# Mobile carton erecting cell

## Who needs it and why
Small packing lines change products daily, and their people fold and tape cartons by hand. A fixed erecting machine takes too much floor and serves only one line.

## What it is
A mobile case erector: a six-axis collaborative robot on a rolling pedestal, with a carton gripper, a magazine for flat cartons and a taping stand.

## The job
- Regular slotted cartons, 244 x 244 x 430 mm, flaps 120 mm, 0.33 kg.
- They arrive flat, 670 x 488 mm, in bundles of 30 about 220 mm high. The cell takes a whole bundle.
- Pick, open, close the bottom, tape it, set the carton down.
- At least 4 cartons a minute.
- Tape: 50 mm wide, on a 76 mm core.

## Targets
- Payload: 5 kg, gripper included.
- Cell mass: at most 130 kg without cartons.
- The robot unit rolls through a 900 mm doorway with its arm folded. Floors are level.
- Supply: 230 V single phase, 350 W on average; compressed air at 6 bar.
- Arm sealed to IP54 against card dust and splashes.
- If power fails, the arm holds its place and the carton stays held.
- Emergency stop of category 1 (IEC 60204-1). The gripper stops pushing at once.
- Operators load cartons and tape with no fence round the cell.

## Must fit
- Tool face: ISO 9409-1-50-4-M6, for customers' own tools.
- Arm base: four M8 screws and two 8 mm dowels on a 132 mm circle, for customers' own mounts.

## Business
- 100 cells a year.
- Works cost: at most €28,000 a cell.
- Tooling: at most €60,000 in all.
- Processes and suppliers are open.

**Design reasoning**

## What one carton asks of the arm

Four cartons a minute leave 15 s for picking, opening, folding, taping and setting down. The load is light: 0.33 kg of carton and an estimated 2.7 kg of gripper. The hard case is the full 5 kg at full stretch, 425 + 392 + 82 = 899 mm from the shoulder axis to the tool face, with the load's centre taken 250 mm beyond it. That is 5 x 9.81 x 1.15 = 56 Nm, and the arm's own weight adds an estimated 55 Nm.

## Let the arm do the folding

| Task | Chosen | Alternative | Why it loses |
|---|---|---|---|
| Tape | carton slides over a fixed head | head on the arm | head and roll weigh about 8.6 kg, over the payload |
| Close flaps | fixed rail and deck plates | powered folders | more actuators, valves and sensors in every cell, against the cost aim |
| Open carton | hinged leaf on the gripper | pull it open against fixed cups | another stop in the cycle and a second vacuum circuit |
| Drive joints | 101:1 strain wave gear | direct drive | the motor gives 0.135 x 16 = 2.2 Nm; the joint needs over 100 |
| Joint sizes | two, three of each | one size | gear and motor add 1.2 kg per wrist; three add 29 Nm at the shoulder |

## Six joints from two modules

| Axis | Estimated need | Rated / peak |
|---|---|---|
| Base | 10.4 kg m², stretched with 5 kg, to 180°/s in 0.3 s: 109 Nm | 87 / 150 Nm |
| Shoulder | 103 Nm peak, 61 Nm rms in the cycle; 110 Nm stretched with 5 kg | 87 / 150 Nm |
| Elbow | 69 Nm peak | 87 / 150 Nm |
| Wrists | 11 Nm peak in the cycle; 16 Nm with 5 kg | 11 / 28 Nm |
| Gripper leaf | to be tested | 3.5 pull / 4.7 Nm push |

A large motor gives 0.135 x 101 x 0.7 = 9.5 Nm/A at the joint, so 150 Nm takes 15.7 A. Crossed rollers inside each gear carry the tilting load. The hollow shafts take power and data from board to board, so ±360° of travel needs no slip rings.

The upper arm is an 86 mm tube, bored to 80 mm at its ends. There 150 Nm gives 150,000 / 15,700 = 10 MPa, so strength doesn't govern it. Two 5 mm dowels carry a large seam's torque: at 176 Nm, 176 / (2 x 0.05) = 1,760 N each.

## Holding when the power goes

A spring lifts a pin between three spokes on the rotor; a solenoid pushes it clear while the arm runs. The spokes sit in a slip clutch: 2 x 0.3 x 215 N x 13.5 mm = 1.74 Nm, or 176 Nm at the joint. That lies above the drive's peak and saves the gear from the pin's blow. The price is slack: up to 120° / 101 = 1.2°, or 19 mm at the tool face, 899 mm out.

## Squaring the blank

Four 40 mm cups hold one wall. The leaf then pushes the next wall square. Two 12 mm cylinders turn it on a shortest lever of 38 mm: 2 x 62 N x 0.038 = 4.7 Nm at 5.5 bar. The small bore keeps the 290 mm leaf's push to about 25 N at its tip. Nearer the hinge it grows, to 2 x 62 x 0.057 / 0.05 = 141 N at 50 mm, so work without a fence needs a clamping test there, and lower air pressure if that hurts.

## Closing and taping by pushing

The carton comes down a 6 x 50 mm rail whose R80 bend tucks in both short flaps. The rail ends in a level blade at 660 mm, which holds them shut while the slanted noses of two decks, at 634 mm, fold the long flaps under it. The rail is polished, because friction can make a flap dig into the bend. The decks leave 92 mm between them for the tape head.

## A pedestal that rolls and must not tip

The castors stand 576 x 670 mm apart. Swivelled outwards they take up about 780 mm, inside the doorway. The welded steel weighs about 32 kg, 15.7 kg of it the 616 x 270 x 12 mm floor plate. About the nearest wheels it gives 32 x 9.81 x 0.262 = 82 Nm, and arm and load (23 kg) give 59 Nm, against the 110 Nm of the stretched arm. A hard stop at the drive's 150 Nm, or at the brake's 176 Nm, exceeds that sum; only the box and rails help further, so it needs a test. While the arm works, brackets anchored in the floor of each line must hold the pedestal by the screws in its risers' outer slots; anchors and screws have to be worked out for 176 Nm plus the arm's push at shoulder height.

## Pieces and how they are made

| Pieces | Material | Process and what it asks |
|---|---|---|
| Joint housings, 300 a year per size | A356 | investment cast, seats bored |
| Joint caps, 300 per size | ABS | injection moulded, tapered walls |
| Elbow bend, 100 | A356 | sand cast round one core, spigots milled |
| Flanges, base, link tubes | 6061-T6 | turned and drilled |
| Rotor shafts | C45 | turned, journals ground |
| Brake stars | 42CrMo4 | laser cut, hardened, ground |
| Gripper frame, pedestal rails, magazine | 6063-T6 profile | sawn, drilled, bolted |
| Pedestal, taping stand | S235 | sawn or laser cut, welded |
| Control box | DC01 | laser cut, bent, welded |
| Decks | 5052-H32 | laser cut, bent |
| Folding rail | 304 | flat bar, bent, polished |
| Finger strip on the gripper | acetal | flat bar, sawn, drilled |

The cost aim sets this split: housings and caps, which repeat 300 times a year, justify metal moulds, and the elbow bend a simpler pattern and core box. Frames use stock sections.

Gears, motors, bearings, cylinders, cups, valves, castors, power supplies, safety controller and tape head are bought.

## Current and air

The 48 V supply gives 21 A, and 62 A for 5 s, against about 59 A for all six motors' peaks. Even that burst is 2,976 W, or 13 A at 230 V; with losses and the 12 V supply's 75 W it stays within the 16 A inlet fuse above (2,976 + 75) / (16 x 230) = 83 % efficiency. A fuse at the elbow protects the thinner wrist wires.

An emergency stop vents the leaf and brakes the drives into a resistor; after 0.5 s the contactors open. The vacuum valve is open without power, so the cups keep their air. The hose is strapped outside both link tubes, with slack at elbow and wrist; while it is fitted, it limits how far the joints may turn.

## Building and servicing it

Each joint is built on the bench: motor, gear, output, brake pin and clutch, board, then the brake's solenoid. The arm goes together from the base outwards, and each joint's output is closed with radial screws under a rubber band. The link tubes are bonded and cross-pinned. Removing a joint's cap opens up its plugs, except the brake's, which lies under a plate. Stand and magazine are set beside the pedestal last.

## Check against the brief

The model that follows lacks the floor brackets, the safety scanners with their 24 V supply, the shoulder's speed cap, and what the buyer's answers may call for: stronger gears and motors, finer brake steps, an air tank. All hold up its release, the last three until the buyer has answered.

- **Carton, bundle and tape:** met in size: the magazine takes 670 x 488 mm and 30 x 7.2 = 216 mm, the hub 50 mm tape on a 76 mm core. Reaching the lowest blanks and folding are to be tested.
- **4 a minute:** to be tested. The planned cycle takes 11 s; the swing back from the outfeed adds a little.
- **5 kg payload:** met at rest within peak torque, 110 of 150 Nm and 16 of 28 Nm; missed as a continuous load at full reach, where about 110 Nm exceeds the shoulder gear's 87 Nm, and 5 x 9.81 x 0.33 = 16 Nm exceeds the wrist gear's 11 Nm. Question to the buyer: must it hold that without pause? Then shoulder and wrists need stronger gears and motors, and grow heavier.
- **130 kg:** 115 kg by estimate, without floor brackets, scanners and their supply, or an air tank; to be weighed with them.
- **900 mm doorway:** met by the pedestal, about 780 mm; the folded arm with its gripper is to be tested.
- **230 V, 350 W average:** voltage met by supplies for 100-240 V; average power to be tested.
- **6 bar air:** met; the cylinders are sized at 5.5 bar.
- **IP54:** to be tested. The slide rings at the outputs have 0.25 mm of axial play; if they leak, they need lip seals.
- **Holding without power:** an arm at rest is held, 176 against 110 Nm, but only after up to 1.2° of slack per joint, which can add up to 0.0207 x (899 + 474 + 82) = 30 mm at the tool face. The buyer has to say whether that still counts as in place; if not, the brakes need finer steps. How far a moving arm runs on while the brake clutches slip is to be tested. Worn linings can cost a clutch an eighth of its grip, which leaves 154 Nm. Stretched, loaded and moving down at 180°/s, the arm would then need up to 10.4 x 3.14² / (2 x (154 - 110)) = 1.17 rad, or 67°, so the drives must cap the shoulder's speed by load and reach, which isn't in the model yet. Here a cap of 70°/s leaves 10.4 x 1.22² / (2 x 44) = 0.18 rad, or 10°; this may slow the cycle. The carton is held only while air lasts. The buyer has to say whether the compressor fails with the power; if so, the cell needs an air tank with a check valve.
- **Category 1 stop, leaf vented:** provided, but the stop is missed at full speed: moving down at 180°/s, stretched and loaded, the shoulder needs 10.4 x 3.14 / (150 - 110) = 0.82 s, past the contactors' 0.5 s; the cap of 70°/s would make it 0.32 s. Stopping time and the leaf's venting time to be tested.
- **No fence:** missed at full pace. At 180°/s the stretched arm's tool face moves at 2.8 m/s, and no area scanner is included. Safety scanners must stop the arm before anyone gets within reach, also behind stack and stand; their range depends on the stopping time. They need a 24 V supply of their own, and add to the works cost.
- **Tool and base interfaces:** met, with four M6 on 50 mm, and four M8 and two 8 mm dowels on 132 mm; a tool without a hole for the tool face's 6 mm dowel needs that pin pulled out first.
- **Works cost and tooling:** not costed; quotes are needed before release. Fixed folding parts, shared joints and stock sections serve them.

Other trade-offs:
- The floor plate clears the floor by only 10 mm, so sills need a ramp.
- The gap beside the leaf's hinge, narrowing from 17 to 13 mm as it turns, would pinch a finger. A 12 mm acetal strip, screwed along the upright beside it and reaching over the fixed rails' ends, fills the gap to 17 - 12 = 5 mm at most, too narrow for a finger. Halfway through its turn the leaf clears the strip by only 0.9 mm, so the tolerances there must be summed first.
- 10 N on the folding blade's tip bends it about 3 mm.
- The tape head stands near the end of the arm's reach, so the wrist must tip the carton over the last roller.
- A bundle lasts 7.5 minutes at 4 a minute.
- Nothing locates stand and magazine to the pedestal, so positions must be taught again after a move.

design.py (build123d, millimetres) builds the pieces and their assembly, and ends with product, the parts list, where each made piece names the folder of its shop programs. Its other words: bodies: what moves as one, the first standing still; joins: how the copies of a body hold; joints: a tree, each at 0 in the pose drawn; stops: copies that meet at the end of a range; loops: pins that close a linkage; couples: gears, screws, belts and cables; followers: pushed along until they touch; springs: their two ends; cables: drawn only; order: each copy with the way it comes from, and how far; show: about six seconds of the product at work; beside: lies by the product; yearly: how many are made in a year; spec: the ratings, loads, sizes and flows of such a product; drives: what moves each axis; tools: tool points with their payload; tolerances: datums, sizes and fits that matter, by piece. Part 1 of 5:

FILE: design.py
"""Mobile case erector: a 5 kg six-axis cobot on a castered pedestal, with carton gripper, magazine and taping stand."""

from collections import namedtuple
from functools import cache
from math import asin, atan2, copysign, cos, degrees, hypot, radians, sin, sqrt, tan
from types import SimpleNamespace

from build123d import *


# ---- Arm: distances between the axes, and the pose
SHOULDER_HEIGHT, UPPER_ARM, FOREARM = 89.2, 425, 392.3
WRIST_OFFSET, WRIST_STEP, TOOL_OFFSET = 109.2, 94.7, 82.3
POSE = {"base": -114, "shoulder": 12, "elbow": -111, "wrist 1": -94, "wrist 2": -147, "wrist 3": 86}
TRAVEL, SPEED, RATIO = 360, 180, 101

# ---- Fits, on the diameter
SLIP, PRESS, BOND, PILOT_PLAY, LEAD_IN = 0.04, 0.03, 0.15, 0.12, 0.5
BEARING_PLAY = 0.02  # H7 seat, with retaining compound
BUSH_PRESS, BUSH_PLAY = 0.06, 0.14  # of an acetal bush, whose bore closes by as much as it is pressed
SKIRT_PLAY = 0.06  # of a large seam, whose screws close it with a third of their force
STRETCH = 1.4  # of a rubber band on its seat
DOWEL_POSITION, PILOT_POSITION = 0.02, 0.03  # zones of a large seam's dowel holes, and of its spigot and skirt
GEAR_PIN_PLAY = 0.1  # the gear's pilots centre it and its screws grip it; a dowel clocks it, and backs the screws up in a crash

# ---- Board plugs, mated
Plug = namedtuple("Plug", "name poles pitch hole depth width height")
POWER_PLUG, WRIST_PLUG = Plug("Power plug", 2, 5.7, 2.2, 7, 11.4, 18), Plug("Wrist plug", 2, 3, 1.3, 3.6, 6.4, 14)  # each passes its wire tube
MOTOR_PLUG, SIGNAL_PLUG = Plug("Motor plug", 3, 3.96, 1.6, 7, 12, 16.5), Plug("Signal plug", 2, 2, 0.8, 4.5, 6, 9)
PHASE_PLUG = Plug("Phase plug", 3, 5.08, 2, 7.5, 15.2, 16.5)
WRIST_OUTLET = (26.5, -14)  # on the large drive board, behind the wrists' fuse

# ---- Joint modules. z runs along the axis from the side port's centre line, output down, cap up; the port points along +x.
LARGE = SimpleNamespace(
    name="Large", r=60, front=-60, out=64, port=63, port_r=57, blend=8, rim=45, top=76, crown=10, posts=4, post_r=50,
    socket_d=116, band=11, rubber=1.5,
    wall=3.5, cap_wall=2.5, port_bore=106, land_d=112, land=2,
    m=4, seam=10, seam_start=0, seam_screw=12, spigot=109, spigot_bore=90,
    gear_d=110, gear_pcd=102, gear_bolts=12, gear_face=-57, race=21, ring_d=85, ring_pcd=77, ring=10, cup_d=62, gear_screw=30, flange_screw=16,  # size 25 strain wave gear
    bulkhead=(-25, -17), seal=(32, 4), bearing=(25, 37, 7), bearing_z=(-19, 22), wave_strip=0.5, rotor_bore=19, tube_d=18,
    stator_d=76, stator_bore=48, stack=(-4, 16), winding=5, sleeve_r=45, sleeve_top=24, notch=7, relief=52,
    brake_angle=180, top_post=10, plug_x=36, motor=PHASE_PLUG, motor_y=11.5, power=POWER_PLUG, power_y=(-2.5, -14.5), bus=(20, 22), rise_x=51.5, wire=2.8, motor_wire=2,
    disc=(30.5, 46.5, 0.7), disc_free=1.6, disc_height=0.95, disc_force=215,  # the clutch slips at 1.75 N m, 176 N m at the joint
    nut_d=50, nut_pitch=0.75, star_hub=31, spoke=(7.5, 2.1), spoke_blend=12,
    rated=87, peak=150)  # 9.1 A and 15.7 A at 0.135 N m/A, with 70 % left after the gear; full speed takes 43 V
SMALL = SimpleNamespace(
    name="Small", r=38, front=-40, out=44, port=WRIST_STEP - 44, port_r=36.5, blend=6, rim=31, top=59, crown=8, posts=3, post_r=29,
    socket_d=72, band=9, rubber=1.5,
    wall=2.5, cap_wall=2, port_bore=62, land_d=72, land=9,
    m=3, seam=8, seam_start=22.5, seam_screw=10, spigot=64, spigot_bore=52,
    gear_d=70, gear_pcd=64, gear_bolts=8, gear_face=-38, race=14, ring_d=50, ring_pcd=44, ring=7, cup_d=35, gear_screw=20, flange_screw=12,  # size 14 strain wave gear
    bulkhead=(-15, -9), seal=(21, 3), bearing=(15, 24, 5), bearing_z=(-10.5, 16), wave_strip=0.3, rotor_bore=11, tube_d=10,
    stator_d=43, stator_bore=26, stack=(-2, 10), winding=3, sleeve_r=27, sleeve_top=15, notch=4.5, relief=28,
    brake_angle=120, top_post=6, plug_x=21, motor=MOTOR_PLUG, motor_y=10, power=WRIST_PLUG, power_y=(-1.5, -11), bus=(12, 15), rise_x=31.5, wire=1.8, motor_wire=1.1,
    disc=(20.4, 31.7, 0.4), disc_free=1.1, disc_height=0.6, disc_force=80,  # the clutch slips at 0.39 N m, 39 N m at the joint
    nut_d=35, nut_pitch=0.5, star_hub=19, spoke=(4.6, 2), spoke_blend=6,
    rated=11, peak=28)
RIM_SLANT, CAP_TAPER, BEAD, GASKET, GASKET_SHEET = 15, 2.5, (1.2, 2.8), 2, 3
FLANGE_RIM, SLIDE_RING, PILOT, NOSE_GAP, FELT, RELIEF = 1.75, 2, 1.5, 2, 2.5, 1
SHIELD, SHIELD_GRIP, TUBE_STEP, TUBE_LAND, TUBE_FLOAT, BUSH_COLLAR = 7, 3, 0.5, 1.5, 0.5, 2
SEAM_DOWEL, SEAM_DOWELS_AT, SEAM_KEY, KEY_OUT, PORT_DOWEL_AT = 5, (8, 152), 3, 3.5, 63  # each seam goes together one way only
DRAW = 0.1  # a seam's countersinks lie off its threads by this, so that the screws' cones draw its faces together
# Heights over the end shield's deck, the same in both sizes
STAR_Z, STAR, LINING, PRESSURE_PLATE, DISC_Z, BOARD_Z, BOARD, MID_POST, TOP_PLATE = 2.5, 1.5, 0.5, 1.5, 9, 12, 1.6, 10, 1.5
DISC, NUT_TOP, NUT_HUB, NUT_PIN, MAGNET_Z, MAGNET = 0.5, 11, 4, 2, 15.6, 5
SPRING_Z, PLATE_Z = STAR_Z + STAR + LINING + PRESSURE_PLATE, BOARD_Z + BOARD + MID_POST
PIN_D, PIN_TOP, PIN_STROKE, PIN_BORE, PUSH_ROD, SOLENOID_D, SOLENOID_Z, SPOKES = 8, 2, 2, 5, 2, 10, 7, 3
PIN_SHANK, CONE_TIP, CONE_SEAT, SET_SCREW_AT = PIN_D - 0.06, 0.75, 1.2, 25
WAVE_ROOM, WAVE_BITE = 1, 0.15
BRAKE_SPRING = SimpleNamespace(wire=0.3, outer=3.8, coils=14, free=12.5, fitted=7.5)  # it lifts the pin in 4.5 ms; at full speed a gap of the star lasts 5.4 ms
for size in (LARGE, SMALL):
    size.brake_r, size.deck = (size.stator_d / 2 + size.sleeve_r) / 2, size.sleeve_top + SHIELD
    size.end_d, size.core_d = size.bearing[0] - 1, size.bearing[0] + 2.5
    size.lip_d = size.bearing[0] + (size.bearing[1] - size.bearing[0]) * 0.5
    size.lining_d = size.lip_d - 1.5
    size.board_r, size.bush_d = size.r - size.wall - 1.5, size.tube_d + 2
    size.lead_z = size.stack[1] + size.winding / 2 - 0.5

# ---- Links
BASE_D, BASE_FOOT, BASE_PCD, BASE_HEIGHT = 149, 13, 132, SHOULDER_HEIGHT - LARGE.out
PORT_RING, PORT_PCD, ARM_FLANGE_D, ARM_FLANGE = 12, 100, 116, 5
UPPER_TUBE = SimpleNamespace(d=86, wall=3.5, seat=80, lap=25, root=25, collar=8)
FORE_TUBE = SimpleNamespace(d=75, wall=3, seat=70, lap=20, root=40, collar=4)
CROSS_PIN, CROSS_PIN_AT = (4, 6), 12  # clocks each bonded end in its tube
SHOULDER_OFFSET = LARGE.port + PORT_RING + LARGE.out
ELBOW_FACE, ELBOW_NOSE = SHOULDER_OFFSET + WRIST_STEP - WRIST_OFFSET - LARGE.out, 100
UPPER_TUBE.length = UPPER_ARM - 2 * (LARGE.port + UPPER_TUBE.collar)
FORE_TUBE.length = FOREARM - ELBOW_NOSE - SMALL.port - FORE_TUBE.collar
# Sections of the elbow bend: (x, z) on the inside of the bend, (x, z) on its back, half width
ELBOW_ROWS = [((58, 46), (-58, 46), 58), ((59, 44), (-58, 15), 58), ((62, 43), (-51, -17), 56), ((68, 42), (-22, -38), 52), ((77, 41), (32, -40), 45), ((89, 38), (89, -38), 38)]
ELBOW_WALL = 4.5
TOOL_D, TOOL_LENGTH = 75, TOOL_OFFSET - SMALL.out
TOOL_SPIGOT, TOOL_RECESS, TOOL_PCD, TOOL_STEP = 63, 31.5, 50, 6.5  # ISO 9409-1-50-4-M6
TOOL_FLOOR, TOOL_ROOM, TOOL_BOARD_D, TOOL_POST_R, TOOL_SPACER, TOOL_SOCKET_Z = 24, 60, 52, 21, 3, 15

# ---- Gripper, from the tool face: z ahead, y up along the carton
CARTON, CARTON_LENGTH, FLAP, CARD, FLAT = 244, 670, 120, 3, 88
ADAPTER, BAR_D, BAR_LENGTH, BAR_PCD, GRIP_PLATE = 10, 35, 225, 22, 5
STALK = SimpleNamespace(d=BAR_D, wall=2, seat=32, lap=20, root=20, collar=5)  # the bar is a tube with two plugs
STALK.length = BAR_LENGTH - 2 * STALK.collar
LIGHT = SimpleNamespace(size=20, corner=1.5, bore=4.2, m=5, slot=[(3.1, 0), (3.1, 1.8), (5.5, 1.8), (5.5, 3.3), (2.7, 6.1)])  # slot 6 profile
HEAVY = SimpleNamespace(size=40, corner=4, bore=6.8, m=8, slot=[(4.1, 0), (4.1, 4.3), (10, 4.3), (10, 7.5), (5.3, 12.2)])  # slot 8 profile
UPRIGHT, FIXED_RAIL, LEAF_RAIL, UPRIGHT_X = 220, 210, 300, (-95, -72, 95)
PLATE_BACK = ADAPTER + BAR_LENGTH
FRAME_Z, RAIL_Y, HINGE_X = PLATE_BACK + GRIP_PLATE + LIGHT.size / 2, (UPRIGHT + LIGHT.size) / 2, -(CARTON + LIGHT.size) / 2
CRANK_PIN, CRANK_TAIL, CYLINDER_LENGTH, EYE, BLOCK, BLOCK_ARM = (-45, -34.5), 30, 270, 12, 15, 7  # the leaf's drive
ANCHOR_BACK, BRACKET_X = 55, 58
ANCHOR_X = HINGE_X + CRANK_PIN[0] + sqrt(CYLINDER_LENGTH ** 2 - (ANCHOR_BACK + CRANK_PIN[1]) ** 2)
CYLINDER_LEAN = degrees(asin((ANCHOR_BACK + CRANK_PIN[1]) / CYLINDER_LENGTH))
STROKE = CYLINDER_LENGTH - hypot(ANCHOR_X - HINGE_X + CRANK_PIN[1], ANCHOR_BACK + CRANK_PIN[0])  # 80, for the leaf's quarter turn
CUP_D, CUP_HEIGHT, CUPS = 40, 32, [(x, y) for x in (-35, 55) for y in (-70, 70)]
PLATE_HEIGHT, PLATE_SCREWS = 170, [(x, y) for x in UPRIGHT_X[1:] for y in (-70, 70)]
PLATE_WINDOWS = [(10, 70, 62, 56), (10, -70, 62, 56), (-44, 36, 32, 40), (-44, -36, 32, 40), (55, 0, 54, 32)]  # centre, width, height
VALVE_AT, EJECTORS_AT, UNIT_PITCH = (-45, 0), [(55, -28), (55, 28)], 24

# ---- Pedestal
MOUNT_HEIGHT, TOP_SIZE, TOP_THICK, COLUMN_D, COLUMN_WALL = 690, 240, 12, 114.3, 5
GUSSET, GUSSET_SNIPE, COLUMN_HOLE, COLUMN_HOLE_AT = (58, 90, 6), 18, 12, (-65, 500)
RAIL_X, RAIL_LENGTH, RISER_LENGTH, RISER_BOLT, FLOOR_THICK = 288, 730, 270, 100, 12
CASTOR_HEIGHT, CASTOR_Y, WHEEL_D, WHEEL_WIDTH, TYRE, TRAIL = 102, 335, 75, 25, 8, 26
FLOOR_TOP = CASTOR_HEIGHT - 2 * HEAVY.size
COLUMN_LENGTH = MOUNT_HEIGHT - TOP_THICK - FLOOR_TOP
HANGER_LENGTH, HANGER_BOLT, SPACER_D = 280, (120, 122), 12
PEDESTAL_EARTH = [(-110, 110), (98, -60)]  # studs on the floor plate and the mounting plate

# ---- Control box: x across the door, y up, z from the back wall to the door
BOX_W, BOX_H, BOX_DEPTH, BOX_MIDDLE, DOOR_DEPTH, DOOR_GAP, SHEET = 456, 302, 188, 389, 15, 7, 1.5
DOOR_Z = BOX_DEPTH + SHEET + DOOR_GAP + DOOR_DEPTH
OPENING, SEAL_WIDTH, DOOR_HINGE, DOOR_HINGE_Y = (402, 256), 12, (225.5, 193), 90
FILTER, FILTER_CUT, FILTER_AT, FILTER_SCREW = 125, 92, (84, 68), 53
LOCK_X, FOOT_X, FOOT_THICK, FOOT_SCREWS, HOOK_X, HOOK, HOOK_LIP = -188, 160, 15, (40, 140), 78, (55, 16, 14), 9
NAME_PLATE = (150, 68)
GLANDS, INLET_AT, SOCKET_AT, OUTER_EARTH = [(10, 155), (120, 155)], (-70, 110), (60, 110), (-110, 30)  # in the floor
INLET_CUT, INLET_SCREW, SOCKET_D, SOCKET_SCREW = (60, 30), 37, 23, 19  # IEC 60320 C20 inlet and M23 connector
EARTH_AT, SUPPLY_EARTH, BOND_AT = (-162, -118), (-188, -118), (188, -118)
PENDANT, PENDANT_AT, PENDANT_TURN, STOP_AT = (335, 225, 45), (-845, -850), -128, (305, 70)
HANGER_SLOT = (62, 12, 10)  # in the pendant's back: upper edge, height, and the wall that the hooks' lips reach behind
# Bought units on the back wall: centre x, centre y, width, height, depth
CONTROLS = {"Safety controller": (-90, 58, 160, 95, 120), "Computer": (90, 58, 160, 95, 120), "Drive supply": (-70, -55, 200, 100, 65),
            "Logic supply": (75, -55, 60, 100, 40), "Brake dump": (145, -55, 50, 100, 40)}

# ---- Taping stand: from the foot of the tall post, y along the deck
STAND_AT, STAND_TURN = (738, -886), -4.5
TUBE, TUBE_WALL, STAND_WIDTH, STAND_TOP, CROSS_Y, POST_TOP = 35, 2, 600, 185, (0, 1035, 1625), 885
DECK_Z, DECK_THICK, DECK_X, DECK_Y, DECK_SKIRT, DECK_NOSE = 634, 4, (46, 155), (480, 1745), 30, (90, 260)
LEG_X, BEARER, DECK_SCREWS_X, HEAD_SCREW_X = 115, (280, 44, 10), (62, 86), 30
DECK_LEG = DECK_Z - DECK_THICK - BEARER[2] - STAND_TOP
FOLD_RAIL, FOLD_RADIUS, FOLD_TOP, FOLD_DROP, FOLD_REACH, FOLD_BOLTS = (6, 50), 80, 870, 255, 500, (850, 750)
BLADE_FROM, BLADE_TOP = 365, 660  # the blade ends level, just under the short flaps' creases
ROD_D, ROD_AT, ROD_FOOT, ROD_LENGTH, ROD_LEAN, ROD_BEND = 4, (135, 1505), 34, 245, 32, 20
ROLL_D, ROLL_AT, TAPE, CORE, ROLLER_D, ROLLER_AT, ARM_PIVOTS = 280, (5, -384), 50, 76, 36, (70, 109), [(-170, -45), (220, -32), (-12, -14)]
ARM_TAIL, ARM_KNEE, ARM_STOP, ARM_SPRINGS = 45, (128, 18), (12, -35), (150, 150, 55)
KNIFE_AT, KNIFE, KNIFE_LEAN, RUNNER_AT = (41, 11), 15, 20, (92, 40)
BRUSH_Y, BRUSH = 260, (60, 1, 44)
HEAD_SCREWS = [(255, -85), (255, -115), (102, -73), (70, -108), (38, -113), (0, -113), (-49, -100), (-34, -138), (-120, -124), (-168, -140), (-150, -58)]
HOOD_R, HOOD_LAP, HOOD_ARC, HOOD_FINGER, TRIP_AT = 18, 15, 60, (-12, 3), (25, -9.6)  # the knife's guard

# ---- Magazine: from the stack's near corner
STACK_AT, STACK_TURN, BLANKS, BLANK = (-280, -950), -2, 30, 7.2
TALL_POST, SHORT_POST, BACK_POST_X, SIDE_POSTS_Y = 508, 300, 287, (433, 78)
SIDE_SILL, BACK_SILL = 480, 440

# ---- Standard threads: pitch, clearance hole, cap head diameter, key
METRIC = {2.5: (0.45, 2.9, 4.5, 2), 3: (0.5, 3.4, 5.5, 2.5), 4: (0.7, 4.5, 7, 3), 5: (0.8, 5.5, 8.5, 4), 6: (1, 6.6, 10, 5), 8: (1.25, 9, 13, 6)}
SINK = 2.24  # ISO 10642 head, in thread diameters
FLIP = Rot(180, 0, 0)
FOOTED = (Align.CENTER, Align.CENTER, Align.MIN)


# ======== Features that many pieces share

def corners(points):
    """The outline with its corners broken where a point has a third number."""
    out = []
    for before, point, after in zip(points[-1:] + points[:-1], points, points[1:] + points[:1]):
        for other in (before, after) if len(point) > 2 else ():
            share = point[2] / hypot(other[0] - point[0], other[1] - point[1])
            out.append((point[0] + (other[0] - point[0]) * share, point[1] + (other[1] - point[1]) * share))
        if len(point) == 2:
            out.append(point)
    return out


def outline(points, plane=Plane.XZ):
    points = corners(points)
    if sum(a[0] * b[1] - a[1] * b[0] for a, b in zip(points, points[1:] + points[:1])) < 0:
        points.reverse()
    with BuildSketch(plane) as sketch:
        Polygon(*points, align=None)
    return sketch.sketch


def lobe(a, ra, b, rb, plane=Plane.XY):
    """Two circles and the tangents between them."""
    span = hypot(b[0] - a[0], b[1] - a[1])
    c = (ra - rb) / span
    s = sqrt(1 - c * c)
    with BuildSketch(Plane(plane.location * Pos(*a) * Rot(0, 0, degrees(atan2(b[1] - a[1], b[0] - a[0]))))) as sketch:
        with BuildLine():
            ThreePointArc((ra * c, ra * s), (-ra, 0), (ra * c, -ra * s))
            Line((ra * c, -ra * s), (span + rb * c, -rb * s))
            ThreePointArc((span + rb * c, -rb * s), (span + rb, 0), (span + rb * c, rb * s))
            Line((span + rb * c, rb * s), (ra * c, ra * s))
        make_face()
    return sketch.sketch


def ring(bore, d, z0, z1, mode=Mode.ADD):
    revolve(outline([(bore / 2, z0), (d / 2, z0), (d / 2, z1), (bore / 2, z1)]), Axis.Z, mode=mode)


def block(x0, x1, y0, y1, z0, z1, mode=Mode.ADD):
    with Locations(((x0 + x1) / 2, (y0 + y1) / 2, (z0 + z1) / 2)):
        Box(abs(x1 - x0), abs(y1 - y0), abs(z1 - z0), mode=mode)


def facing(point, way):
    """A seat at the point, with its z along the way."""
    return Plane(origin=point, z_dir=way).location


def peg(d, start, way, length, mode=Mode.ADD):
    with Locations(facing(start, way)):
        Cylinder(d / 2, length, align=FOOTED, mode=mode)


def hexagon(across, z0, z1, mode=Mode.ADD):
    with BuildSketch(Plane.XY.offset(z0), mode=Mode.PRIVATE) as sketch:
        RegularPolygon(across / 2, 6, major_radius=False, rotation=30)
    extrude(sketch.sketch, z1 - z0, mode=mode)


def circle_of(pcd, count, z, start=0, down=False):
    return [Rot(0, 0, start + 360 * k / count) * Pos(pcd / 2, 0, z) * Rot(180 * down, 0, 0) for k in range(count)]


def seam_seats(s, d):
    """Seats of a seam's radial screws on the diameter d. The seam's faces meet at z = 0; socket and spigot overlap below."""
    return [Rot(0, 0, s.seam_start + 360 * k / s.seam) * Pos(d / 2, 0, -s.band / 2) * Rot(0, 90, 0) for k in range(s.seam)]


# A set of like holes. Each seat's z points out of the metal.
Holes = namedtuple("Holes", "seats d depth thread pitch thread_depth sink ream through", defaults=(0, 0, 0, 0, False, False))


def plain(seats, d, depth, through=True):
    return Holes(seats, d, depth, through=through)


def clear(seats, m, depth):
    return plain(seats, METRIC[m][1], depth)


def sunk(seats, m, depth):
    return Holes(seats, METRIC[m][1], depth, sink=SINK * m, through=True)


def reamed(seats, d, depth, through=False):
    return Holes(seats, d, depth, ream=True, through=through)


def tapped(seats, m, depth, through=False, pitch=None):
    pitch = pitch or METRIC[m][0]
    return Holes(seats, round(m - pitch + 0.01, 1), depth if through else depth + 3 * pitch, m, pitch, depth, through=through)


def drill(sets):
    for h in sets:
        r, deep = h.d / 2, -h.depth
        if h.thread:
            side = [(h.thread / 2, 0.5), (h.thread / 2, -h.thread_depth)] + ([] if h.through else [(r, -h.thread_depth), (r, deep)])
        elif h.sink:
            side = [(h.sink / 2 + 0.5, 0.5), (r, r - h.sink / 2), (r, deep)]
        elif h.ream and not h.through:
            r, deep = r - 0.1, deep - 0.5
            side = [(h.d / 2, 0.5), (h.d / 2, -h.depth), (r, -h.depth), (r, deep)]
        else:
            side = [(r, 0.5), (r, deep)]
        tool = revolve(outline([(0, 0.5), *side, (0, deep - 0.6 * r * (not h.through and bool(h.thread or h.ream)))]), Axis.Z, mode=Mode.PRIVATE)
        with Locations(*h.seats):
            add(tool, mode=Mode.SUBTRACT)


def turned(profile, holes=()):
    with BuildPart() as piece:
        revolve(outline(profile), Axis.Z)
        drill(holes)
    return piece.part


def washer(bore, d, z0, z1):
    with BuildPart() as piece:
        ring(bore, d, z0, z1)
    return piece.part


def wave_washer(bore, d, strip):
    """Three waves of strip, drawn a little higher than the room that it is squeezed into."""
    rise = (WAVE_ROOM + 2 * WAVE_BITE - strip) / 2
    rims = [Edge.make_spline([(r * cos(radians(a)), r * sin(radians(a)), rise * (1 + cos(radians(3 * a))) - WAVE_BITE) for a in range(0, 360, 15)], periodic=True) for r in (bore / 2, d / 2)]
    with BuildPart() as piece:
        add(Solid.extrude(Face.make_surface_from_curves(*rims), (0, 0, strip)))
    return piece.part


def socket_holes(s, seam):
    """A large seam's socket is a thin skirt that hangs from the output flange; a small seam's is the mouth of the next housing."""
    return sunk([seam * Pos(0, 0, DRAW if s is LARGE else -DRAW) * seat for seat in seam_seats(s, s.socket_d)], s.m, (s.socket_d - s.spigot) / 2 + 0.5)


def spigot_holes(s, seam):
    return tapped([seam * seat for seat in seam_seats(s, s.spigot)], s.m, (s.spigot - s.spigot_bore) / 2 + 0.5, True)


def large_spigot(face):
    """Outline from the shoulder to the end face, which bears on the output flange inside its skirt."""
    r = (LARGE.spigot - SKIRT_PLAY) / 2
    return [(r, face - LARGE.band), (r, face, LEAD_IN)]


def seam_dowels(seam):
    """A large seam's torque goes through two dowels in its faces."""
    return [seam * Rot(0, 0, angle) * Pos(PORT_PCD / 2, 0, 0) for angle in SEAM_DOWELS_AT]


def spigot_dowel_holes(seam):
    return reamed(seam_dowels(seam), SEAM_DOWEL + 0.02, 5.5)


def seam_tolerances(seam, skirt=False):
    """Both dowels of a large seam are round, so their holes are reamed in one set-up, closely placed about the spigot or the skirt."""
    face = point(seam, -PORT_PCD / 2, 0, 0)
    pilot = point(seam, 0, (LARGE.spigot if skirt else LARGE.spigot - SKIRT_PLAY) / 2, -LARGE.band / 2)
    holes = [{"at": point(seat, 0, 0, SEAM_DOWEL / 2 if skirt else -SEAM_DOWEL / 2), "size": "H7", "position": DOWEL_POSITION} for seat in seam_dowels(seam)]
    return {"datums": [face, pilot, holes[0]["at"]], "features": [{"at": pilot, "size": "H8" if skirt else "h8", "position": PILOT_POSITION}, *holes]}


def seam_key(seam):
    """A small seam's torque goes through a radial pin in the spigot, and a slot in the socket."""
    return reamed([seam * facing((SMALL.spigot / 2, 0, -SMALL.band / 2), (1, 0, 0))], SEAM_KEY, (SMALL.spigot - SMALL.spigot_bore) / 2 + 0.5, True)


KEY_SLOT = (SEAM_KEY + SLIP, (SMALL.band + SEAM_KEY) / 2 + LEAD_IN)


def key_slot(seam):
    with Locations(seam * Pos((SMALL.spigot + SMALL.socket_d) / 4, 0, 0)):
        Box(SMALL.socket_d - SMALL.spigot, KEY_SLOT[0], 2 * KEY_SLOT[1], mode=Mode.SUBTRACT)


# ======== Joint modules

def rim_plane(s, lift=0):
    slant = radians(RIM_SLANT)
    return Plane(origin=(0, 0, s.rim), x_dir=(cos(slant), 0, sin(slant)), z_dir=(-sin(slant), 0, cos(slant))).offset(lift)


def port_face(s):
    return Pos(s.port, 0, 0) * Rot(0, 90, 0)


def port_seats(z):
    return circle_of(PORT_PCD, LARGE.seam, z, 180 / LARGE.seam)


def port_dowel(z, down=False):
    return circle_of(PORT_PCD, 1, z, PORT_DOWEL_AT, down)


def gear_seats(s, z):
    return circle_of(s.gear_pcd, s.gear_bolts, z, 180 / s.gear_bolts, down=True)


def ring_seats(s, z):
    """The gear's output ring is ordered with as many holes as the seam has screws, so that they lie between these."""
    return circle_of(s.ring_pcd, s.seam, z, s.seam_start + 180 / s.seam, down=True)


def gear_dowel(s, z):
    return circle_of(s.gear_pcd, 1, z, 180, down=True)


def ring_dowel(s, z, down=False):
    return circle_of(s.ring_pcd, 1, z, s.seam_start, down)


def shield_seats(s, z):
    return circle_of(2 * s.brake_r, 4, z, s.brake_angle + 45)


def post_seats(s, z):
    return circle_of(2 * s.post_r, s.posts, z, 180 / s.posts)


def brake_seat(s, z):
    return Rot(0, 0, s.brake_angle) * Pos(s.brake_r, 0, z)


def board_places(s):
    """Where plugs and read heads stand on the drive board."""
    outlet = {"wrist power": Pos(*WRIST_OUTLET)} if s is LARGE else {}
    return {"motor": Pos(s.plug_x, s.motor_y), "tube power": Pos(s.plug_x, s.power_y[0]), "port power": Pos(s.plug_x, s.power_y[1]), **outlet,
            "tube bus": Pos(s.bus[0], -s.bus[1]), "port bus": Pos(*s.bus), "brake": brake_seat(s, 0) * Pos(-2, -13) * Rot(0, 0, 90),
            "optical head": Pos(0, -s.end_d / 2 - 7), "magnetic head": Pos(0, s.tube_d / 2 + 4.5)}


def power_plugs(s):
    kinds = {"motor": s.motor, "tube power": s.power, "port power": s.power, "wrist power": WRIST_PLUG}
    return {what: kinds[what] for what in board_places(s) if what in kinds}


def plug_pins(kind):
    return [(0, (k - (kind.poles - 1) / 2) * kind.pitch) for k in range(kind.poles)]


def housing_body(s, stock=0):
    """The outside: barrel and side port, blended, and cut to the output end, the port face and the slanted rim."""
    with BuildPart() as body:
        Cylinder(s.r, 4 * s.r, rotation=(0, 0, 180))
        with Locations(Plane.YZ):
            Cylinder(s.port_r, 2 * s.r, align=FOOTED)
        fillet(body.edges().filter_by(GeomType.BSPLINE), s.blend)
        split(bisect_by=Plane.XY.offset(s.front - stock))
        split(bisect_by=Plane.YZ.offset(s.port + stock), keep=Keep.BOTTOM)
        split(bisect_by=rim_plane(s), keep=Keep.BOTTOM)
    return body.part


def gear_room(s, stock=0):
    """The gear seats on its outer flange only; a relief lets the flexspline's diaphragm swing."""
    r, floor, flange = s.gear_d / 2 - stock, s.bulkhead[0] - stock, s.ring_d / 2 + LEAD_IN
    mouth = [(r, s.front - 30)] if stock else [(r + LEAD_IN + 1, s.front - 1), (r, s.front + LEAD_IN)]
    relief = [(flange, floor), (flange, floor + RELIEF), (s.relief / 2, floor + RELIEF), (s.relief / 2, floor)]
    seal = [(0, floor)] if stock else [*relief, (s.seal[0] / 2, floor), (s.seal[0] / 2, floor + s.seal[1]), (0, floor + s.seal[1])]
    return turned([(0, mouth[0][1]), *mouth, (r, floor, 1) if stock else (r, floor), *seal])


def motor_room(s, stock=0):
    """Bearing seat, stator sleeve, the wire way round the sleeve, and the open notch that the motor lead drops into."""
    lip, seat, stator, floor = s.lip_d / 2 - stock, (s.bearing[1] + BEARING_PLAY) / 2 - stock, s.stator_d / 2 - stock, s.bulkhead[1]
    hub, hub_top, shoulder = s.bearing[1] / 2 + 3, s.bearing_z[0] + s.bearing[2], s.stator_d / 2 - 1.5
    as_cast = [0.8] if stock else []
    with BuildPart() as room:
        revolve(outline([(0, s.bulkhead[0] - stock), (lip, s.bulkhead[0] - stock), (lip, s.bearing_z[0] + stock), (seat, s.bearing_z[0] + stock, *as_cast), (seat, hub_top),
                         (hub, hub_top), (hub, floor, 1), (shoulder, floor, 1), (shoulder, s.stack[0] + stock), (stator, s.stack[0] + stock), (stator, s.sleeve_top + stock),
                         (s.sleeve_r, s.sleeve_top + stock), (s.sleeve_r, floor, 1), (s.r - s.wall, floor, 1), (s.r - s.wall, s.top + 30), (0, s.top + 30)]), Axis.Z)
        with BuildSketch(Plane.YZ.offset(stator - 1)):
            with Locations((0, s.lead_z - 2)):
                RectangleRounded(s.notch, s.sleeve_top, 1, align=(Align.CENTER, Align.MIN))
        extrude(amount=s.sleeve_r - stator + 2)
    return room.part


def port_room(s):
    with BuildPart() as room:
        with BuildSketch(Plane(Rot(0, 90, 0))):
            Circle(s.port_bore / 2)
            if s is LARGE:
                with Locations(*[seat * Pos(3, 0) for seat in port_seats(0) + port_dowel(0)]):
                    SlotOverall(15, 9, mode=Mode.SUBTRACT)  # ribs for the port screws and the dowel
        extrude(amount=s.port + 30)
        ring(0, 2 * s.r, s.front - 1, s.bulkhead[1], Mode.SUBTRACT)
        ring(0, 2 * (s.r - s.wall - 2), s.bulkhead[1], s.top, Mode.SUBTRACT)
    return room.part


def housing_holes(s):
    return {"gear": [tapped(gear_seats(s, s.bulkhead[0]), s.m, s.bulkhead[1] - s.bulkhead[0], True), reamed(gear_dowel(s, s.bulkhead[0]), s.m, s.bulkhead[1] - s.bulkhead[0], True)],
            "sleeve": [tapped(shield_seats(s, s.sleeve_top), 2.5, 6.5)],
            "port": [tapped([port_face(s) * seat for seat in port_seats(0)], s.m, 12.5), reamed([port_face(s) * port_dowel(0)[0]], s.m, 5.5)] if s is LARGE else [socket_holes(s, port_face(s))]}


def housing(s):
    with BuildPart() as piece:
        add(housing_body(s))
        for room in (gear_room(s), motor_room(s), port_room(s)):
            add(room, mode=Mode.SUBTRACT)
        land = washer(s.land_d - PILOT_PLAY * (s is LARGE), 4 * s.r, -s.land, 1)
        add(port_face(s) * land, mode=Mode.SUBTRACT)
        if s is SMALL:
            socket = turned([(0, 1), (s.spigot / 2 + LEAD_IN + 1, 1), (s.spigot / 2, -LEAD_IN), (s.spigot / 2, -s.band), (0, -s.band)])
            add(port_face(s) * socket, mode=Mode.SUBTRACT)
            key_slot(port_face(s))
        drill(sum(housing_holes(s).values(), []))
    return piece.part


def cap_body(s, inset=0):
    with BuildPart() as body:
        with BuildSketch(rim_plane(s, GASKET)):
            Ellipse((s.r - inset) / cos(radians(RIM_SLANT)), s.r - inset)
        with BuildSketch(Plane.XY.offset(s.top - inset)):
            Circle(s.r - CAP_TAPER - inset)
        loft()
        fillet(body.faces().sort_by(Axis.Z)[-1].edges(), s.crown - inset)
    return body.part


def cap_seat(s):
    return s.deck + PLATE_Z + TOP_PLATE + s.top_post


def cap_outside(s):
    with BuildPart() as body:
        add(cap_body(s))
        with BuildSketch(rim_plane(s, GASKET)):
            Ellipse((s.r + BEAD[0]) / cos(radians(RIM_SLANT)), s.r + BEAD[0])
        extrude(amount=BEAD[1], dir=(0, 0, 1))
        with Locations(*post_seats(s, cap_seat(s) + 2)):
            Cone(3.2, 3.6, 12, align=FOOTED, mode=Mode.SUBTRACT)
        drill([clear(post_seats(s, cap_seat(s) + 2), 3, 2)])
    return body.part


def cap_room(s):
    with BuildPart() as room:
        add(cap_body(s, s.cap_wall))
        for seat in post_seats(s, cap_seat(s)):
            with BuildSketch(Plane(seat * Pos(5, 0))):
                SlotOverall(19, 9)
            extrude(amount=12, taper=-2, mode=Mode.SUBTRACT)
    return room.part


def cap(s):
    with BuildPart() as piece:
        add(cap_outside(s))
        add(cap_room(s), mode=Mode.SUBTRACT)
    return piece.part


def gasket(s):
    """Closed-cell foam, squeezed by a third under the cap."""
    with BuildPart() as piece:
        with BuildSketch():
            for r, mode in ((s.r + 0.6, Mode.ADD), (s.r - s.wall, Mode.SUBTRACT)):
                Ellipse(r / cos(radians(RIM_SLANT)), r, mode=mode)
        extrude(amount=GASKET_SHEET)
    return piece.part


def flange_profile(s):
    """A short land centres the wire tube's foot; elastic adhesive in the gap below turns the tube and lets it lean."""
    seat, neck, end = (s.tube_d - TUBE_STEP) / 2, s.gear_d / 2 - 0.5, -s.out - s.band + 0.5
    inside, outside = (s.spigot / 2, s.socket_d / 2) if s is LARGE else (s.spigot_bore / 2, (s.spigot - SLIP) / 2)
    return [(seat + TUBE_FLOAT, -s.out, 0.3), (inside, -s.out), (inside, end, LEAD_IN), (outside, end, 0.3 if s is LARGE else LEAD_IN), (outside, -s.out), (s.r - 0.5, -s.out),
            (s.r - 0.5, FLANGE_RIM - s.out), (neck, FLANGE_RIM - s.out), (neck, s.gear_face + PILOT, LEAD_IN), (s.ring_d / 2, s.gear_face + PILOT, 0.3),
            (s.ring_d / 2, s.gear_face), (seat, s.gear_face), (seat, s.gear_face - TUBE_LAND), (seat + TUBE_FLOAT, s.gear_face - TUBE_LAND - TUBE_FLOAT)]


def flange_holes(s):
    seam, plate = Pos(0, 0, -s.out), s.out + s.gear_face
    screws, dowel = clear(ring_seats(s, -s.out), s.m, plate), reamed(ring_dowel(s, s.gear_face), s.m, plate, True)
    if s is SMALL:
        return {"outer": [screws], "jig": [dowel, spigot_holes(s, seam), seam_key(seam)]}
    return {"outer": [screws, reamed([seat * FLIP for seat in seam_dowels(seam)], SEAM_DOWEL, 5.2)], "jig": [dowel, socket_holes(s, seam)]}


def tube_profile(s):
    """Stepped for the output flange, and for the encoder ring and the bearing over it; both mouths are broken for the wires."""
    r, seat, shoulder = s.tube_d / 2, (s.tube_d - TUBE_STEP - SLIP) / 2, s.deck + MAGNET_Z
    top = s.deck + PLATE_Z + TOP_PLATE - LEAD_IN
    return [(r - 1, -s.out, 0.3), (seat, -s.out, 0.2), (seat, s.gear_face), (r, s.gear_face), (r, shoulder), (seat, shoulder), (seat, top, 0.2), (r - 1, top, 0.3)]


def tube_holes(s):
    """The cone of the encoder ring's set screw seats on this hole's rim. Even a sharp cone ends within the wall."""
    return [plain([Rot(0, 0, SET_SCREW_AT) * facing(((s.tube_d - TUBE_STEP - SLIP) / 2, 0, s.deck + MAGNET_Z + MAGNET / 2), (1, 0, 0))], CONE_SEAT, 1)]


def tube_bearing_profile(s):
    """In the top plate, where the wire tube turns at 30 rpm at most. Its lip holds the wires off the turning mouth."""
    bore, r, mouth, top = (s.tube_d - TUBE_STEP - SLIP + BUSH_PLAY) / 2, (s.bush_d + BUSH_PRESS) / 2, s.tube_d / 2 - 1.1, TOP_PLATE + BUSH_COLLAR
    collar = s.bush_d / 2 + 1.5
    return [(bore, -BUSH_COLLAR, 0.3), (collar, -BUSH_COLLAR, 0.3), (collar, 0), (r, 0), (r, top, 0.3), (mouth, top, 0.8), (mouth, TOP_PLATE), (bore, TOP_PLATE)]


def end_bush(s):
    """Lines the wire tube's lower mouth. It is slit, and goes in after the plug has passed; the slit is not drawn"""
    bore, r, rim = s.tube_d / 2 - 1.5, (s.tube_d - 2 + PRESS) / 2, s.tube_d / 2 + 1
    return turned([(bore, -1, 0.6), (rim, -1, 0.3), (rim, 0), (r, 0), (r, 4, 0.2), (bore, 4, 0.2)])


def cam_shoulder(s):
    return s.gear_face + 2 * s.ring


def rotor_profile(s, stock=0):
    """stock: what is left on the journals and the nose for grinding."""
    end, journal, core, bore = (s.end_d + PRESS) / 2 + stock, s.bearing[0] / 2 + 0.004 + stock, (s.core_d - SLIP) / 2, s.rotor_bore / 2
    front, nose, step, tail = s.bearing_z[0] + s.bearing[2], s.gear_face + NOSE_GAP, s.deck + STAR_Z - LINING - LEAD_IN, s.deck + NUT_TOP
    return [(bore, nose), (end, nose, 0.3 + stock), (end, cam_shoulder(s)), (journal, cam_shoulder(s), 0.2), (journal, front), (core, front), (core, s.stack[1]),
            (core + 1, s.stack[1]), (core + 1, s.stack[1] + 2), (core, s.stack[1] + 2), (core, s.bearing_z[1]), (journal, s.bearing_z[1]),
            (journal, step, 0.2), (s.end_d / 2, step), (s.end_d / 2, tail, 0.7 * s.nut_pitch), (bore, tail)]


def clutch_thread(s, z, length):
    return tapped([Pos(0, 0, z)], s.end_d, length, True, s.nut_pitch)


def tail_thread(s):
    return clutch_thread(s, s.deck + NUT_TOP, NUT_TOP - SPRING_Z + LEAD_IN)


def nut_thread(s):
    return clutch_thread(s, NUT_TOP, NUT_TOP - SPRING_Z - s.disc_height)


def thrust_profile(s):
    """Pressed onto the shaft behind the rear bearing; it bears the clutch's lower lining."""
    bore, r, foot, face = (s.bearing[0] - PRESS) / 2, s.lining_d / 2, s.bearing_z[1] + s.bearing[2] - s.deck, STAR_Z - LINING
    return [(bore, foot, LEAD_IN), (r, foot, 0.2), (r, face, 0.2), (bore, face, 0.2)]


def clutch_lining(s):
    return washer(s.end_d + 0.3, s.lining_d, 0, LINING)


def pressure_plate(s):
    """Between the disc spring and the upper lining; the nut's pin turns it by the notch."""
    with BuildPart() as piece:
        with BuildSketch():
            Circle(s.disc[0] / 2 + 2.5)
            Circle(s.end_d / 2 + 0.12, mode=Mode.SUBTRACT)
            with Locations(nut_pin(s, 0) * Pos(-1, 0)):
                SlotCenterToCenter(2, NUT_PIN + 0.3, mode=Mode.SUBTRACT)
        extrude(amount=PRESSURE_PLATE)
    return piece.part


def nut_profile(s, bore):
    """Its lip centres the disc spring, and its hub the code disc."""
    seat, rim, hub, face = SPRING_Z + s.disc_height, s.disc[1] / 2 + 0.15, s.end_d / 2 + NUT_HUB, DISC_Z - DISC
    return [(bore / 2, seat), (rim, seat), (rim, seat - 1), (s.nut_d / 2, seat - 1, 0.2), (s.nut_d / 2, face, 0.2), (hub, face), (hub, NUT_TOP, 0.3), (bore / 2, NUT_TOP)]


def nut_pin(s, z):
    return circle_of(s.end_d + NUT_HUB, 1, z, 90)[0]


def nut_holes(s):
    """Two for the pin spanner, and one for the pin that turns the pressure plate."""
    return [plain(circle_of(s.end_d + NUT_HUB, 2, NUT_TOP), 2, nut_thread(s).depth), reamed([nut_pin(s, NUT_TOP)], NUT_PIN, nut_thread(s).depth, True)]


def disc_spring(s):
    """Set by the nut to the flat top of its curve: 0.2 mm of wear in the linings costs an eighth of its force at most."""
    (bore, d, thick), height = s.disc, s.disc_height
    return turned([(bore / 2, 0), (d / 2, height - thick), (d / 2, height), (bore / 2, thick)])


def magnet_screw(s):
    return tapped([Rot(0, 0, SET_SCREW_AT) * facing((s.tube_d / 2 + 6, 0, MAGNET / 2), (1, 0, 0))], 3, 6.8, True)


def shield_profile(s):
    seat, pilot, lip = s.bearing[1] / 2, (s.stator_d - SLIP) / 2, s.bearing_z[1] + s.bearing[2] + WAVE_ROOM
    return [(seat, s.sleeve_top - PILOT, 0.3), (pilot, s.sleeve_top - PILOT, 0.3), (pilot, s.sleeve_top), (s.board_r, s.sleeve_top), (s.board_r, s.deck),
            (seat + 3, s.deck), (seat + 3, lip + 1.5, 0.2), (s.lip_d / 2, lip + 1.5), (s.lip_d / 2, lip), (seat, lip)]


def shield_holes(s):
    """The screws' heads lie sunk under the star. The reamed bore is the brake pin's only guide."""
    return [plain(shield_seats(s, s.deck), 5, SHIELD - SHIELD_GRIP, False), clear(shield_seats(s, s.sleeve_top + SHIELD_GRIP), 2.5, SHIELD_GRIP),
            tapped(post_seats(s, s.deck), 3, SHIELD, True), reamed([brake_seat(s, s.deck)], PIN_D, SHIELD + PILOT, True)]


def end_shield(s):
    with BuildPart() as piece:
        revolve(outline(shield_profile(s)), Axis.Z)
        split(bisect_by=Plane.YZ.offset(s.sleeve_r), keep=Keep.BOTTOM)  # the wires pass this flat
        drill(shield_holes(s))
    return piece.part


def brake_star(s):
    """Its spokes taper for an even stress. Stopped dead from full speed, the large one brings 0.18 J; with the clutch's drag that is 565 N and 1150 MPa,
    in steel that yields at 1600 MPa."""
    hub, tip, (root, end) = s.star_hub / 2, s.brake_r - PUSH_ROD / 2 - 0.8, s.spoke
    spoke = outline([(hub - 1, -root / 2), (tip, -end / 2, 0.4), (tip, end / 2, 0.4), (hub - 1, root / 2)], Plane.XY)
    with BuildPart() as piece:
        with BuildSketch() as sketch:
            Circle(hub)
            with PolarLocations(0, SPOKES, s.brake_angle + 180 / SPOKES):
                add(spoke)
            fillet([v for v in sketch.edges().filter_by(GeomType.LINE).vertices() if hypot(v.X, v.Y) < hub + 1], s.spoke_blend)
            Circle(s.end_d / 2 + 0.12, mode=Mode.SUBTRACT)
        extrude(amount=STAR)
    return piece.part


def top_plate(s, stock=0):
    """stock: what is left in the tube bearing's seat for boring."""
    with BuildPart() as piece:
        with BuildSketch():
            Circle(s.post_r + 3.5)
            Circle(s.bush_d / 2 - stock, mode=Mode.SUBTRACT)
            with Locations((s.bus[0] - 3.5 + s.r / 2, 0)):
                RectangleRounded(s.r, 2 * s.bus[1] + 10, 2, mode=Mode.SUBTRACT)  # window over the plugs
            with Locations(*post_seats(s, 0), brake_seat(s, 0)):
                Circle(1.7, mode=Mode.SUBTRACT)
        extrude(amount=TOP_PLATE)
    return piece.part


def drive_board(s):
    with BuildPart() as piece:
        with BuildSketch():
            Circle(s.board_r)
            split(bisect_by=Plane.YZ.offset(s.sleeve_r), keep=Keep.BOTTOM)
            Circle(s.tube_d / 2 + 1, mode=Mode.SUBTRACT)
            with Locations(brake_seat(s, 0)):
                Circle(SOLENOID_D / 2 + 0.5, mode=Mode.SUBTRACT)
            with Locations(*post_seats(s, 0)):
                Circle(1.6, mode=Mode.SUBTRACT)
            for what, kind in power_plugs(s).items():
                with Locations(*[board_places(s)[what] * Pos(*at) for at in plug_pins(kind)]):
                    Circle(kind.hole / 2, mode=Mode.SUBTRACT)
        extrude(amount=BOARD)
    return piece.part


def flexspline(s):
    """Fixed part of the gear: hat-shaped flexspline and the outer race of the crossed roller bearing."""
    back, cup, race, mid = s.bulkhead[0], s.cup_d / 2, s.ring_d / 2 + 0.1, s.bulkhead[0] - s.race / 2 - 1
    return turned([(cup - 0.5, s.gear_face + 1), (cup, s.gear_face + 1), (cup, back - 2), (race, back - 2), (race, mid + 3), (race + 3, mid), (race, mid - 3), (race, back - s.race),
                   ((s.gear_d - SLIP) / 2, back - s.race), ((s.gear_d - SLIP) / 2, back, LEAD_IN), (cup - 0.5, back)],
                  [clear(gear_seats(s, back - s.race), s.m, s.race), plain(gear_dowel(s, back - s.race), s.m + GEAR_PIN_PLAY, s.race)])


def gear_ring(s):
    """Output of the gear: circular spline and the inner race."""
    cup, r, mid, back = s.cup_d / 2, (s.ring_d - SLIP) / 2, s.bulkhead[0] - s.race / 2 - 1, s.bulkhead[0] - 3
    return turned([(cup + 0.2, s.gear_face), (r, s.gear_face, LEAD_IN), (r, mid - 3), (r + 3, mid), (r, mid + 3), (r, back), (cup + 1, back), (cup + 1, s.gear_face + s.ring), (cup + 0.2, s.gear_face + s.ring)],
                  [tapped(ring_seats(s, s.gear_face), s.m, s.ring + 1, True), plain(ring_dowel(s, s.gear_face, True), s.m + GEAR_PIN_PLAY, 6)])


def wave_generator(s):
    with BuildPart() as piece:
        ring(s.end_d, s.cup_d - 1.2, s.gear_face + NOSE_GAP, s.gear_face + s.ring)
        ring(s.end_d, s.end_d + 7, s.gear_face + s.ring, cam_shoulder(s))
    return piece.part


def stator(s):
    with BuildPart() as piece:
        ring(s.stator_bore, s.stator_d - SLIP, *s.stack)
        ring(s.stator_bore + 1, s.stator_d - 4, s.stack[0] - s.winding, s.stack[1] + s.winding)
    return piece.part


def code_disc(s):
    return washer(s.end_d + 2 * NUT_HUB + SLIP, s.end_d + 20, DISC_Z - DISC, DISC_Z)


def bearing_ring(s, inner):
    # The row of balls goes with the inner ring, and runs in the outer ring's groove
    bore, d, width = s.bearing
    part_line, ball = (bore + 0.32 * (d - bore)) / 2, width / 5
    with BuildPart() as piece:
        rim, play = (bore / 2, 0) if inner else (d / 2, 0.02)
        revolve(outline([(part_line + play, 0), (rim, 0, 0.3), (rim, width, 0.3), (part_line + play, width)]), Axis.Z)
        with Locations((0, 0, width / 2)):
            Torus(part_line, ball + play, mode=Mode.ADD if inner else Mode.SUBTRACT)
    return piece.part


def output_flange(s):
    return turned(flange_profile(s), sum(flange_holes(s).values(), []))


def slide_ring(s):
    return washer(s.gear_d - 0.6, 2 * s.r - 0.5, 0, SLIDE_RING)


def magnet_rotor(s):
    return turned([(s.core_d / 2, s.stack[0]), (s.stator_bore / 2 - 0.5, s.stack[0]), (s.stator_bore / 2 - 0.5, s.stack[1]), (s.core_d / 2, s.stack[1], LEAD_IN)])


def shaft_seal(s):
    lip, (d, width) = s.bearing[0] / 2, s.seal
    return turned([(lip, 0), (lip + 1, 0), (lip + 1.2, width - 1), (d / 2 - 1, width - 1), (d / 2 - 1, 0), (d / 2 + PRESS, 0), (d / 2 + PRESS, width, 0.3), (lip + 0.5, width), (lip, 1)])


def preload_washer(s):
    return wave_washer(s.lip_d + 0.5, s.bearing[1] - 0.6, s.wave_strip)


def clutch_nut(s):
    return turned(nut_profile(s, s.end_d), nut_holes(s))


def felt_ring(s):
    """Keeps the gear's grease out of the hollow shaft; it grips the wire tube, and is squeezed by a fifth."""
    return washer(0.97 * s.tube_d, s.tube_d + 8, 0, FELT)


def encoder_ring(s):
    with BuildPart() as piece:
        ring(s.tube_d - TUBE_STEP, s.tube_d + 12, 0, MAGNET)
        drill([magnet_screw(s)])
    return piece.part


def seam_band(s):
    return washer(s.socket_d - STRETCH, s.socket_d + 2 * s.rubber, 0.4 - s.band, 0)


def make_large_housing():
    return housing(LARGE)


def make_small_housing():
    return housing(SMALL)


def make_large_cap():
    return cap(LARGE)


def make_small_cap():
    return cap(SMALL)


def make_large_gasket():
    return gasket(LARGE)


def make_small_gasket():
    return gasket(SMALL)


def make_large_output_flange():
    return output_flange(LARGE)


def make_small_output_flange():
    return output_flange(SMALL)


def make_large_slide_ring():
    return slide_ring(LARGE)


def make_small_slide_ring():
    return slide_ring(SMALL)


def make_large_wire_tube():
    return turned(tube_profile(LARGE), tube_holes(LARGE))


def make_small_wire_tube():
    return turned(tube_profile(SMALL), tube_holes(SMALL))


def make_large_tube_bearing():
    return turned(tube_bearing_profile(LARGE))


def make_small_tube_bearing():
    return turned(tube_bearing_profile(SMALL))


def make_large_end_bush():
    return end_bush(LARGE)

def make_small_end_bush():
    return end_bush(SMALL)


def make_large_rotor_shaft():
    return turned(rotor_profile(LARGE))


def make_small_rotor_shaft():
    return turned(rotor_profile(SMALL))


def make_large_end_shield():
    return end_shield(LARGE)


def make_small_end_shield():
    return end_shield(SMALL)


def make_large_brake_star():
    return brake_star(LARGE)


def make_small_brake_star():
    return brake_star(SMALL)


def make_large_top_plate():
    return top_plate(LARGE)


def make_small_top_plate():
    return top_plate(SMALL)


def make_large_drive_board():
    return drive_board(LARGE)


def make_small_drive_board():
    return drive_board(SMALL)


def make_large_flexspline():
    return flexspline(LARGE)


def make_small_flexspline():
    return flexspline(SMALL)


def make_large_gear_ring():
    return gear_ring(LARGE)


def make_small_gear_ring():
    return gear_ring(SMALL)


def make_large_wave_generator():
    return wave_generator(LARGE)


def make_small_wave_generator():
    return wave_generator(SMALL)


def make_large_stator():
    return stator(LARGE)


def make_small_stator():
    return stator(SMALL)


def make_large_magnet_rotor():
    return magnet_rotor(LARGE)


def make_small_magnet_rotor():
    return magnet_rotor(SMALL)


def make_large_shaft_seal():
    return shaft_seal(LARGE)


def make_small_shaft_seal():
    return shaft_seal(SMALL)


def make_large_preload_washer():
    return preload_washer(LARGE)


def make_small_preload_washer():
    return preload_washer(SMALL)


def make_large_thrust_ring():
    return turned(thrust_profile(LARGE))


def make_small_thrust_ring():
    return turned(thrust_profile(SMALL))


def make_large_clutch_lining():
    return clutch_lining(LARGE)


def make_small_clutch_lining():
    return clutch_lining(SMALL)


def make_large_pressure_plate():
    return pressure_plate(LARGE)


def make_small_pressure_plate():
    return pressure_plate(SMALL)


def make_large_disc_spring():
    return disc_spring(LARGE)


def make_small_disc_spring():
    return disc_spring(SMALL)


def make_large_clutch_nut():
    return clutch_nut(LARGE)


def make_small_clutch_nut():
    return clutch_nut(SMALL)


def make_large_felt_ring():
    return felt_ring(LARGE)


def make_small_felt_ring():
    return felt_ring(SMALL)


def make_large_code_disc():
    return code_disc(LARGE)


def make_small_code_disc():
    return code_disc(SMALL)


def make_large_encoder_ring():
    return encoder_ring(LARGE)


def make_small_encoder_ring():
    return encoder_ring(SMALL)


def make_large_seam_band():
    return seam_band(LARGE)


def make_small_seam_band():
    return seam_band(SMALL)


def make_large_bearing_inner():
    return bearing_ring(LARGE, True)


def make_small_bearing_inner():
    return bearing_ring(SMALL, True)


def make_large_bearing_outer():
    return bearing_ring(LARGE, False)


def make_small_bearing_outer():
    return bearing_ring(SMALL, False)


def pin_profile(stock=0):
    """A cup with its spring inside. stock: what is left on the shank for grinding."""
    shank, seat = PIN_SHANK / 2 + stock, BRAKE_SPRING.fitted - SHIELD
    return [(0, seat), (PIN_BORE / 2, seat), (PIN_BORE / 2, -SHIELD), (shank, -SHIELD, 0.3 + stock), (shank, PIN_TOP, 0.15 + stock), (0, PIN_TOP)]


def make_brake_pin():
    return turned(pin_profile())


def make_brake_spring():
    return washer(BRAKE_SPRING.outer - 2 * BRAKE_SPRING.wire, BRAKE_SPRING.outer, 0, BRAKE_SPRING.fitted)


def make_solenoid():
    with BuildPart() as piece:
        ring(0, SOLENOID_D, SOLENOID_Z, PLATE_Z)
        ring(0, PUSH_ROD + 0.1, SOLENOID_Z, SOLENOID_Z + 1, Mode.SUBTRACT)
        ring(0, 4.1, SOLENOID_Z + 1, SOLENOID_Z + 7 + PIN_STROKE, Mode.SUBTRACT)
        ring(0, 3, PLATE_Z - 6, PLATE_Z, Mode.SUBTRACT)
    return piece.part


def make_solenoid_plunger():
    with BuildPart() as piece:
        ring(0, 4, SOLENOID_Z + 1, SOLENOID_Z + 7)
        ring(0, PUSH_ROD, PIN_TOP, SOLENOID_Z + 1)
    return piece.part


def plug(kind):
    """Header and mated plug, with its keying rib."""
    with BuildPart() as piece:
        Box(kind.depth, kind.width, kind.height, align=FOOTED)
        block(kind.depth / 2, kind.depth / 2 + 0.8, -1.5, 1.5, 2, kind.height - 1)
    return piece.part


def make_motor_plug():
    return plug(MOTOR_PLUG)


def make_phase_plug():
    return plug(PHASE_PLUG)


def make_power_plug():
    return plug(POWER_PLUG)


def make_wrist_plug():
    return plug(WRIST_PLUG)


def make_signal_plug():
    return plug(SIGNAL_PLUG)


def make_optical_head():
    with BuildPart() as piece:
        Box(6, 4, 2, align=FOOTED)
    return piece.part


def make_magnetic_head():
    with BuildPart() as piece:
        Box(5, 4, 1.5, align=FOOTED)
    return piece.part


def hex_post(length):
    with BuildPart() as piece:
        hexagon(5.5, 0, length)
        ring(0, 3, -5, 0)
        ring(0, 3, length - 5, length, Mode.SUBTRACT)
    return piece.part


def make_long_post():
    return hex_post(BOARD_Z)


def make_middle_post():
    return hex_post(MID_POST)


def make_short_post():
    return hex_post(SMALL.top_post)


# ======== Base, links and tool flange

ARM_CABLE, SLEEVE_SLOT, CABLE_ROOM = 8, (11, 10.5), (94, 12)
BASE_PROFILE = [(LARGE.spigot_bore / 2, CABLE_ROOM[1]), (CABLE_ROOM[0] / 2, CABLE_ROOM[1]), (CABLE_ROOM[0] / 2, 0, LEAD_IN), (BASE_D / 2, 0, LEAD_IN), (BASE_D / 2, BASE_FOOT, 1), (LARGE.socket_d / 2, BASE_FOOT),
                (LARGE.socket_d / 2, BASE_HEIGHT - LARGE.band), *large_spigot(BASE_HEIGHT), (LARGE.spigot_bore / 2, BASE_HEIGHT, LEAD_IN)]
CABLE_EXIT = Plane(origin=(-BASE_D / 2, 0, SLEEVE_SLOT[1] / 2), x_dir=(0, 1, 0), z_dir=(-1, 0, 0)).location
BASE_EARTH = circle_of(BASE_PCD, 1, BASE_FOOT, 20)[0] * Rot(0, 0, -70)
BASE_HOLES = {"top": [plain(circle_of(BASE_PCD, 4, BASE_FOOT, 45), 8.5, BASE_FOOT), reamed(circle_of(BASE_PCD, 2, BASE_FOOT, 90), 8.02, BASE_FOOT, True),
                      spigot_dowel_holes(Pos(0, 0, BASE_HEIGHT)), tapped([BASE_EARTH], 5, BASE_FOOT, True)],
              "jig": [spigot_holes(LARGE, Pos(0, 0, BASE_HEIGHT))]}


def make_base():
    """The finished arm cable is laid into the slot from below."""
    with BuildPart() as piece:
        revolve(outline(BASE_PROFILE), Axis.Z)
        block(-BASE_D, 0, -SLEEVE_SLOT[0] / 2, SLEEVE_SLOT[0] / 2, 0, SLEEVE_SLOT[1], Mode.SUBTRACT)
        drill(sum(BASE_HOLES.values(), []))
    return piece.part


def make_cable_sleeve():
    """Moulded on the arm cable; it fills the base's slot, and its lugs lie on both sides of the wall."""
    (width, height), wall = SLEEVE_SLOT, (BASE_D - CABLE_ROOM[0]) / 2 + 0.7
    with BuildPart() as piece:
        block(-width / 2 - 0.1, width / 2 + 0.1, -height / 2, height / 2, -wall, 0)
        for z in (-wall - 2, 0):
            block(-width / 2 - 2, width / 2 + 2, -height / 2, height / 2, z, z + 2)
        Cone(height / 2 - 0.1, ARM_CABLE / 2 + 0.6, 22, align=FOOTED)
        ring(0, ARM_CABLE, -wall - 2, 22, Mode.SUBTRACT)
    return piece.part


def make_tool_socket():
    return turned([(0, -7), (4, -7), (4, 0), (5, 0), (5, 3), (4, 3), (4, 9), (3, 9), (3, 8), (0, 8)])


PORT_LIP = [(LARGE.land_d / 2, 0), (LARGE.land_d / 2, -PILOT, 0.3), (ARM_FLANGE_D / 2, -PILOT, 0.3)]
PORT_RING_PROFILE = [(LARGE.spigot_bore / 2, 0), *PORT_LIP, (ARM_FLANGE_D / 2, PORT_RING - LARGE.band), *large_spigot(PORT_RING), (LARGE.spigot_bore / 2, PORT_RING, LEAD_IN)]
PORT_RING_SEAT = 7
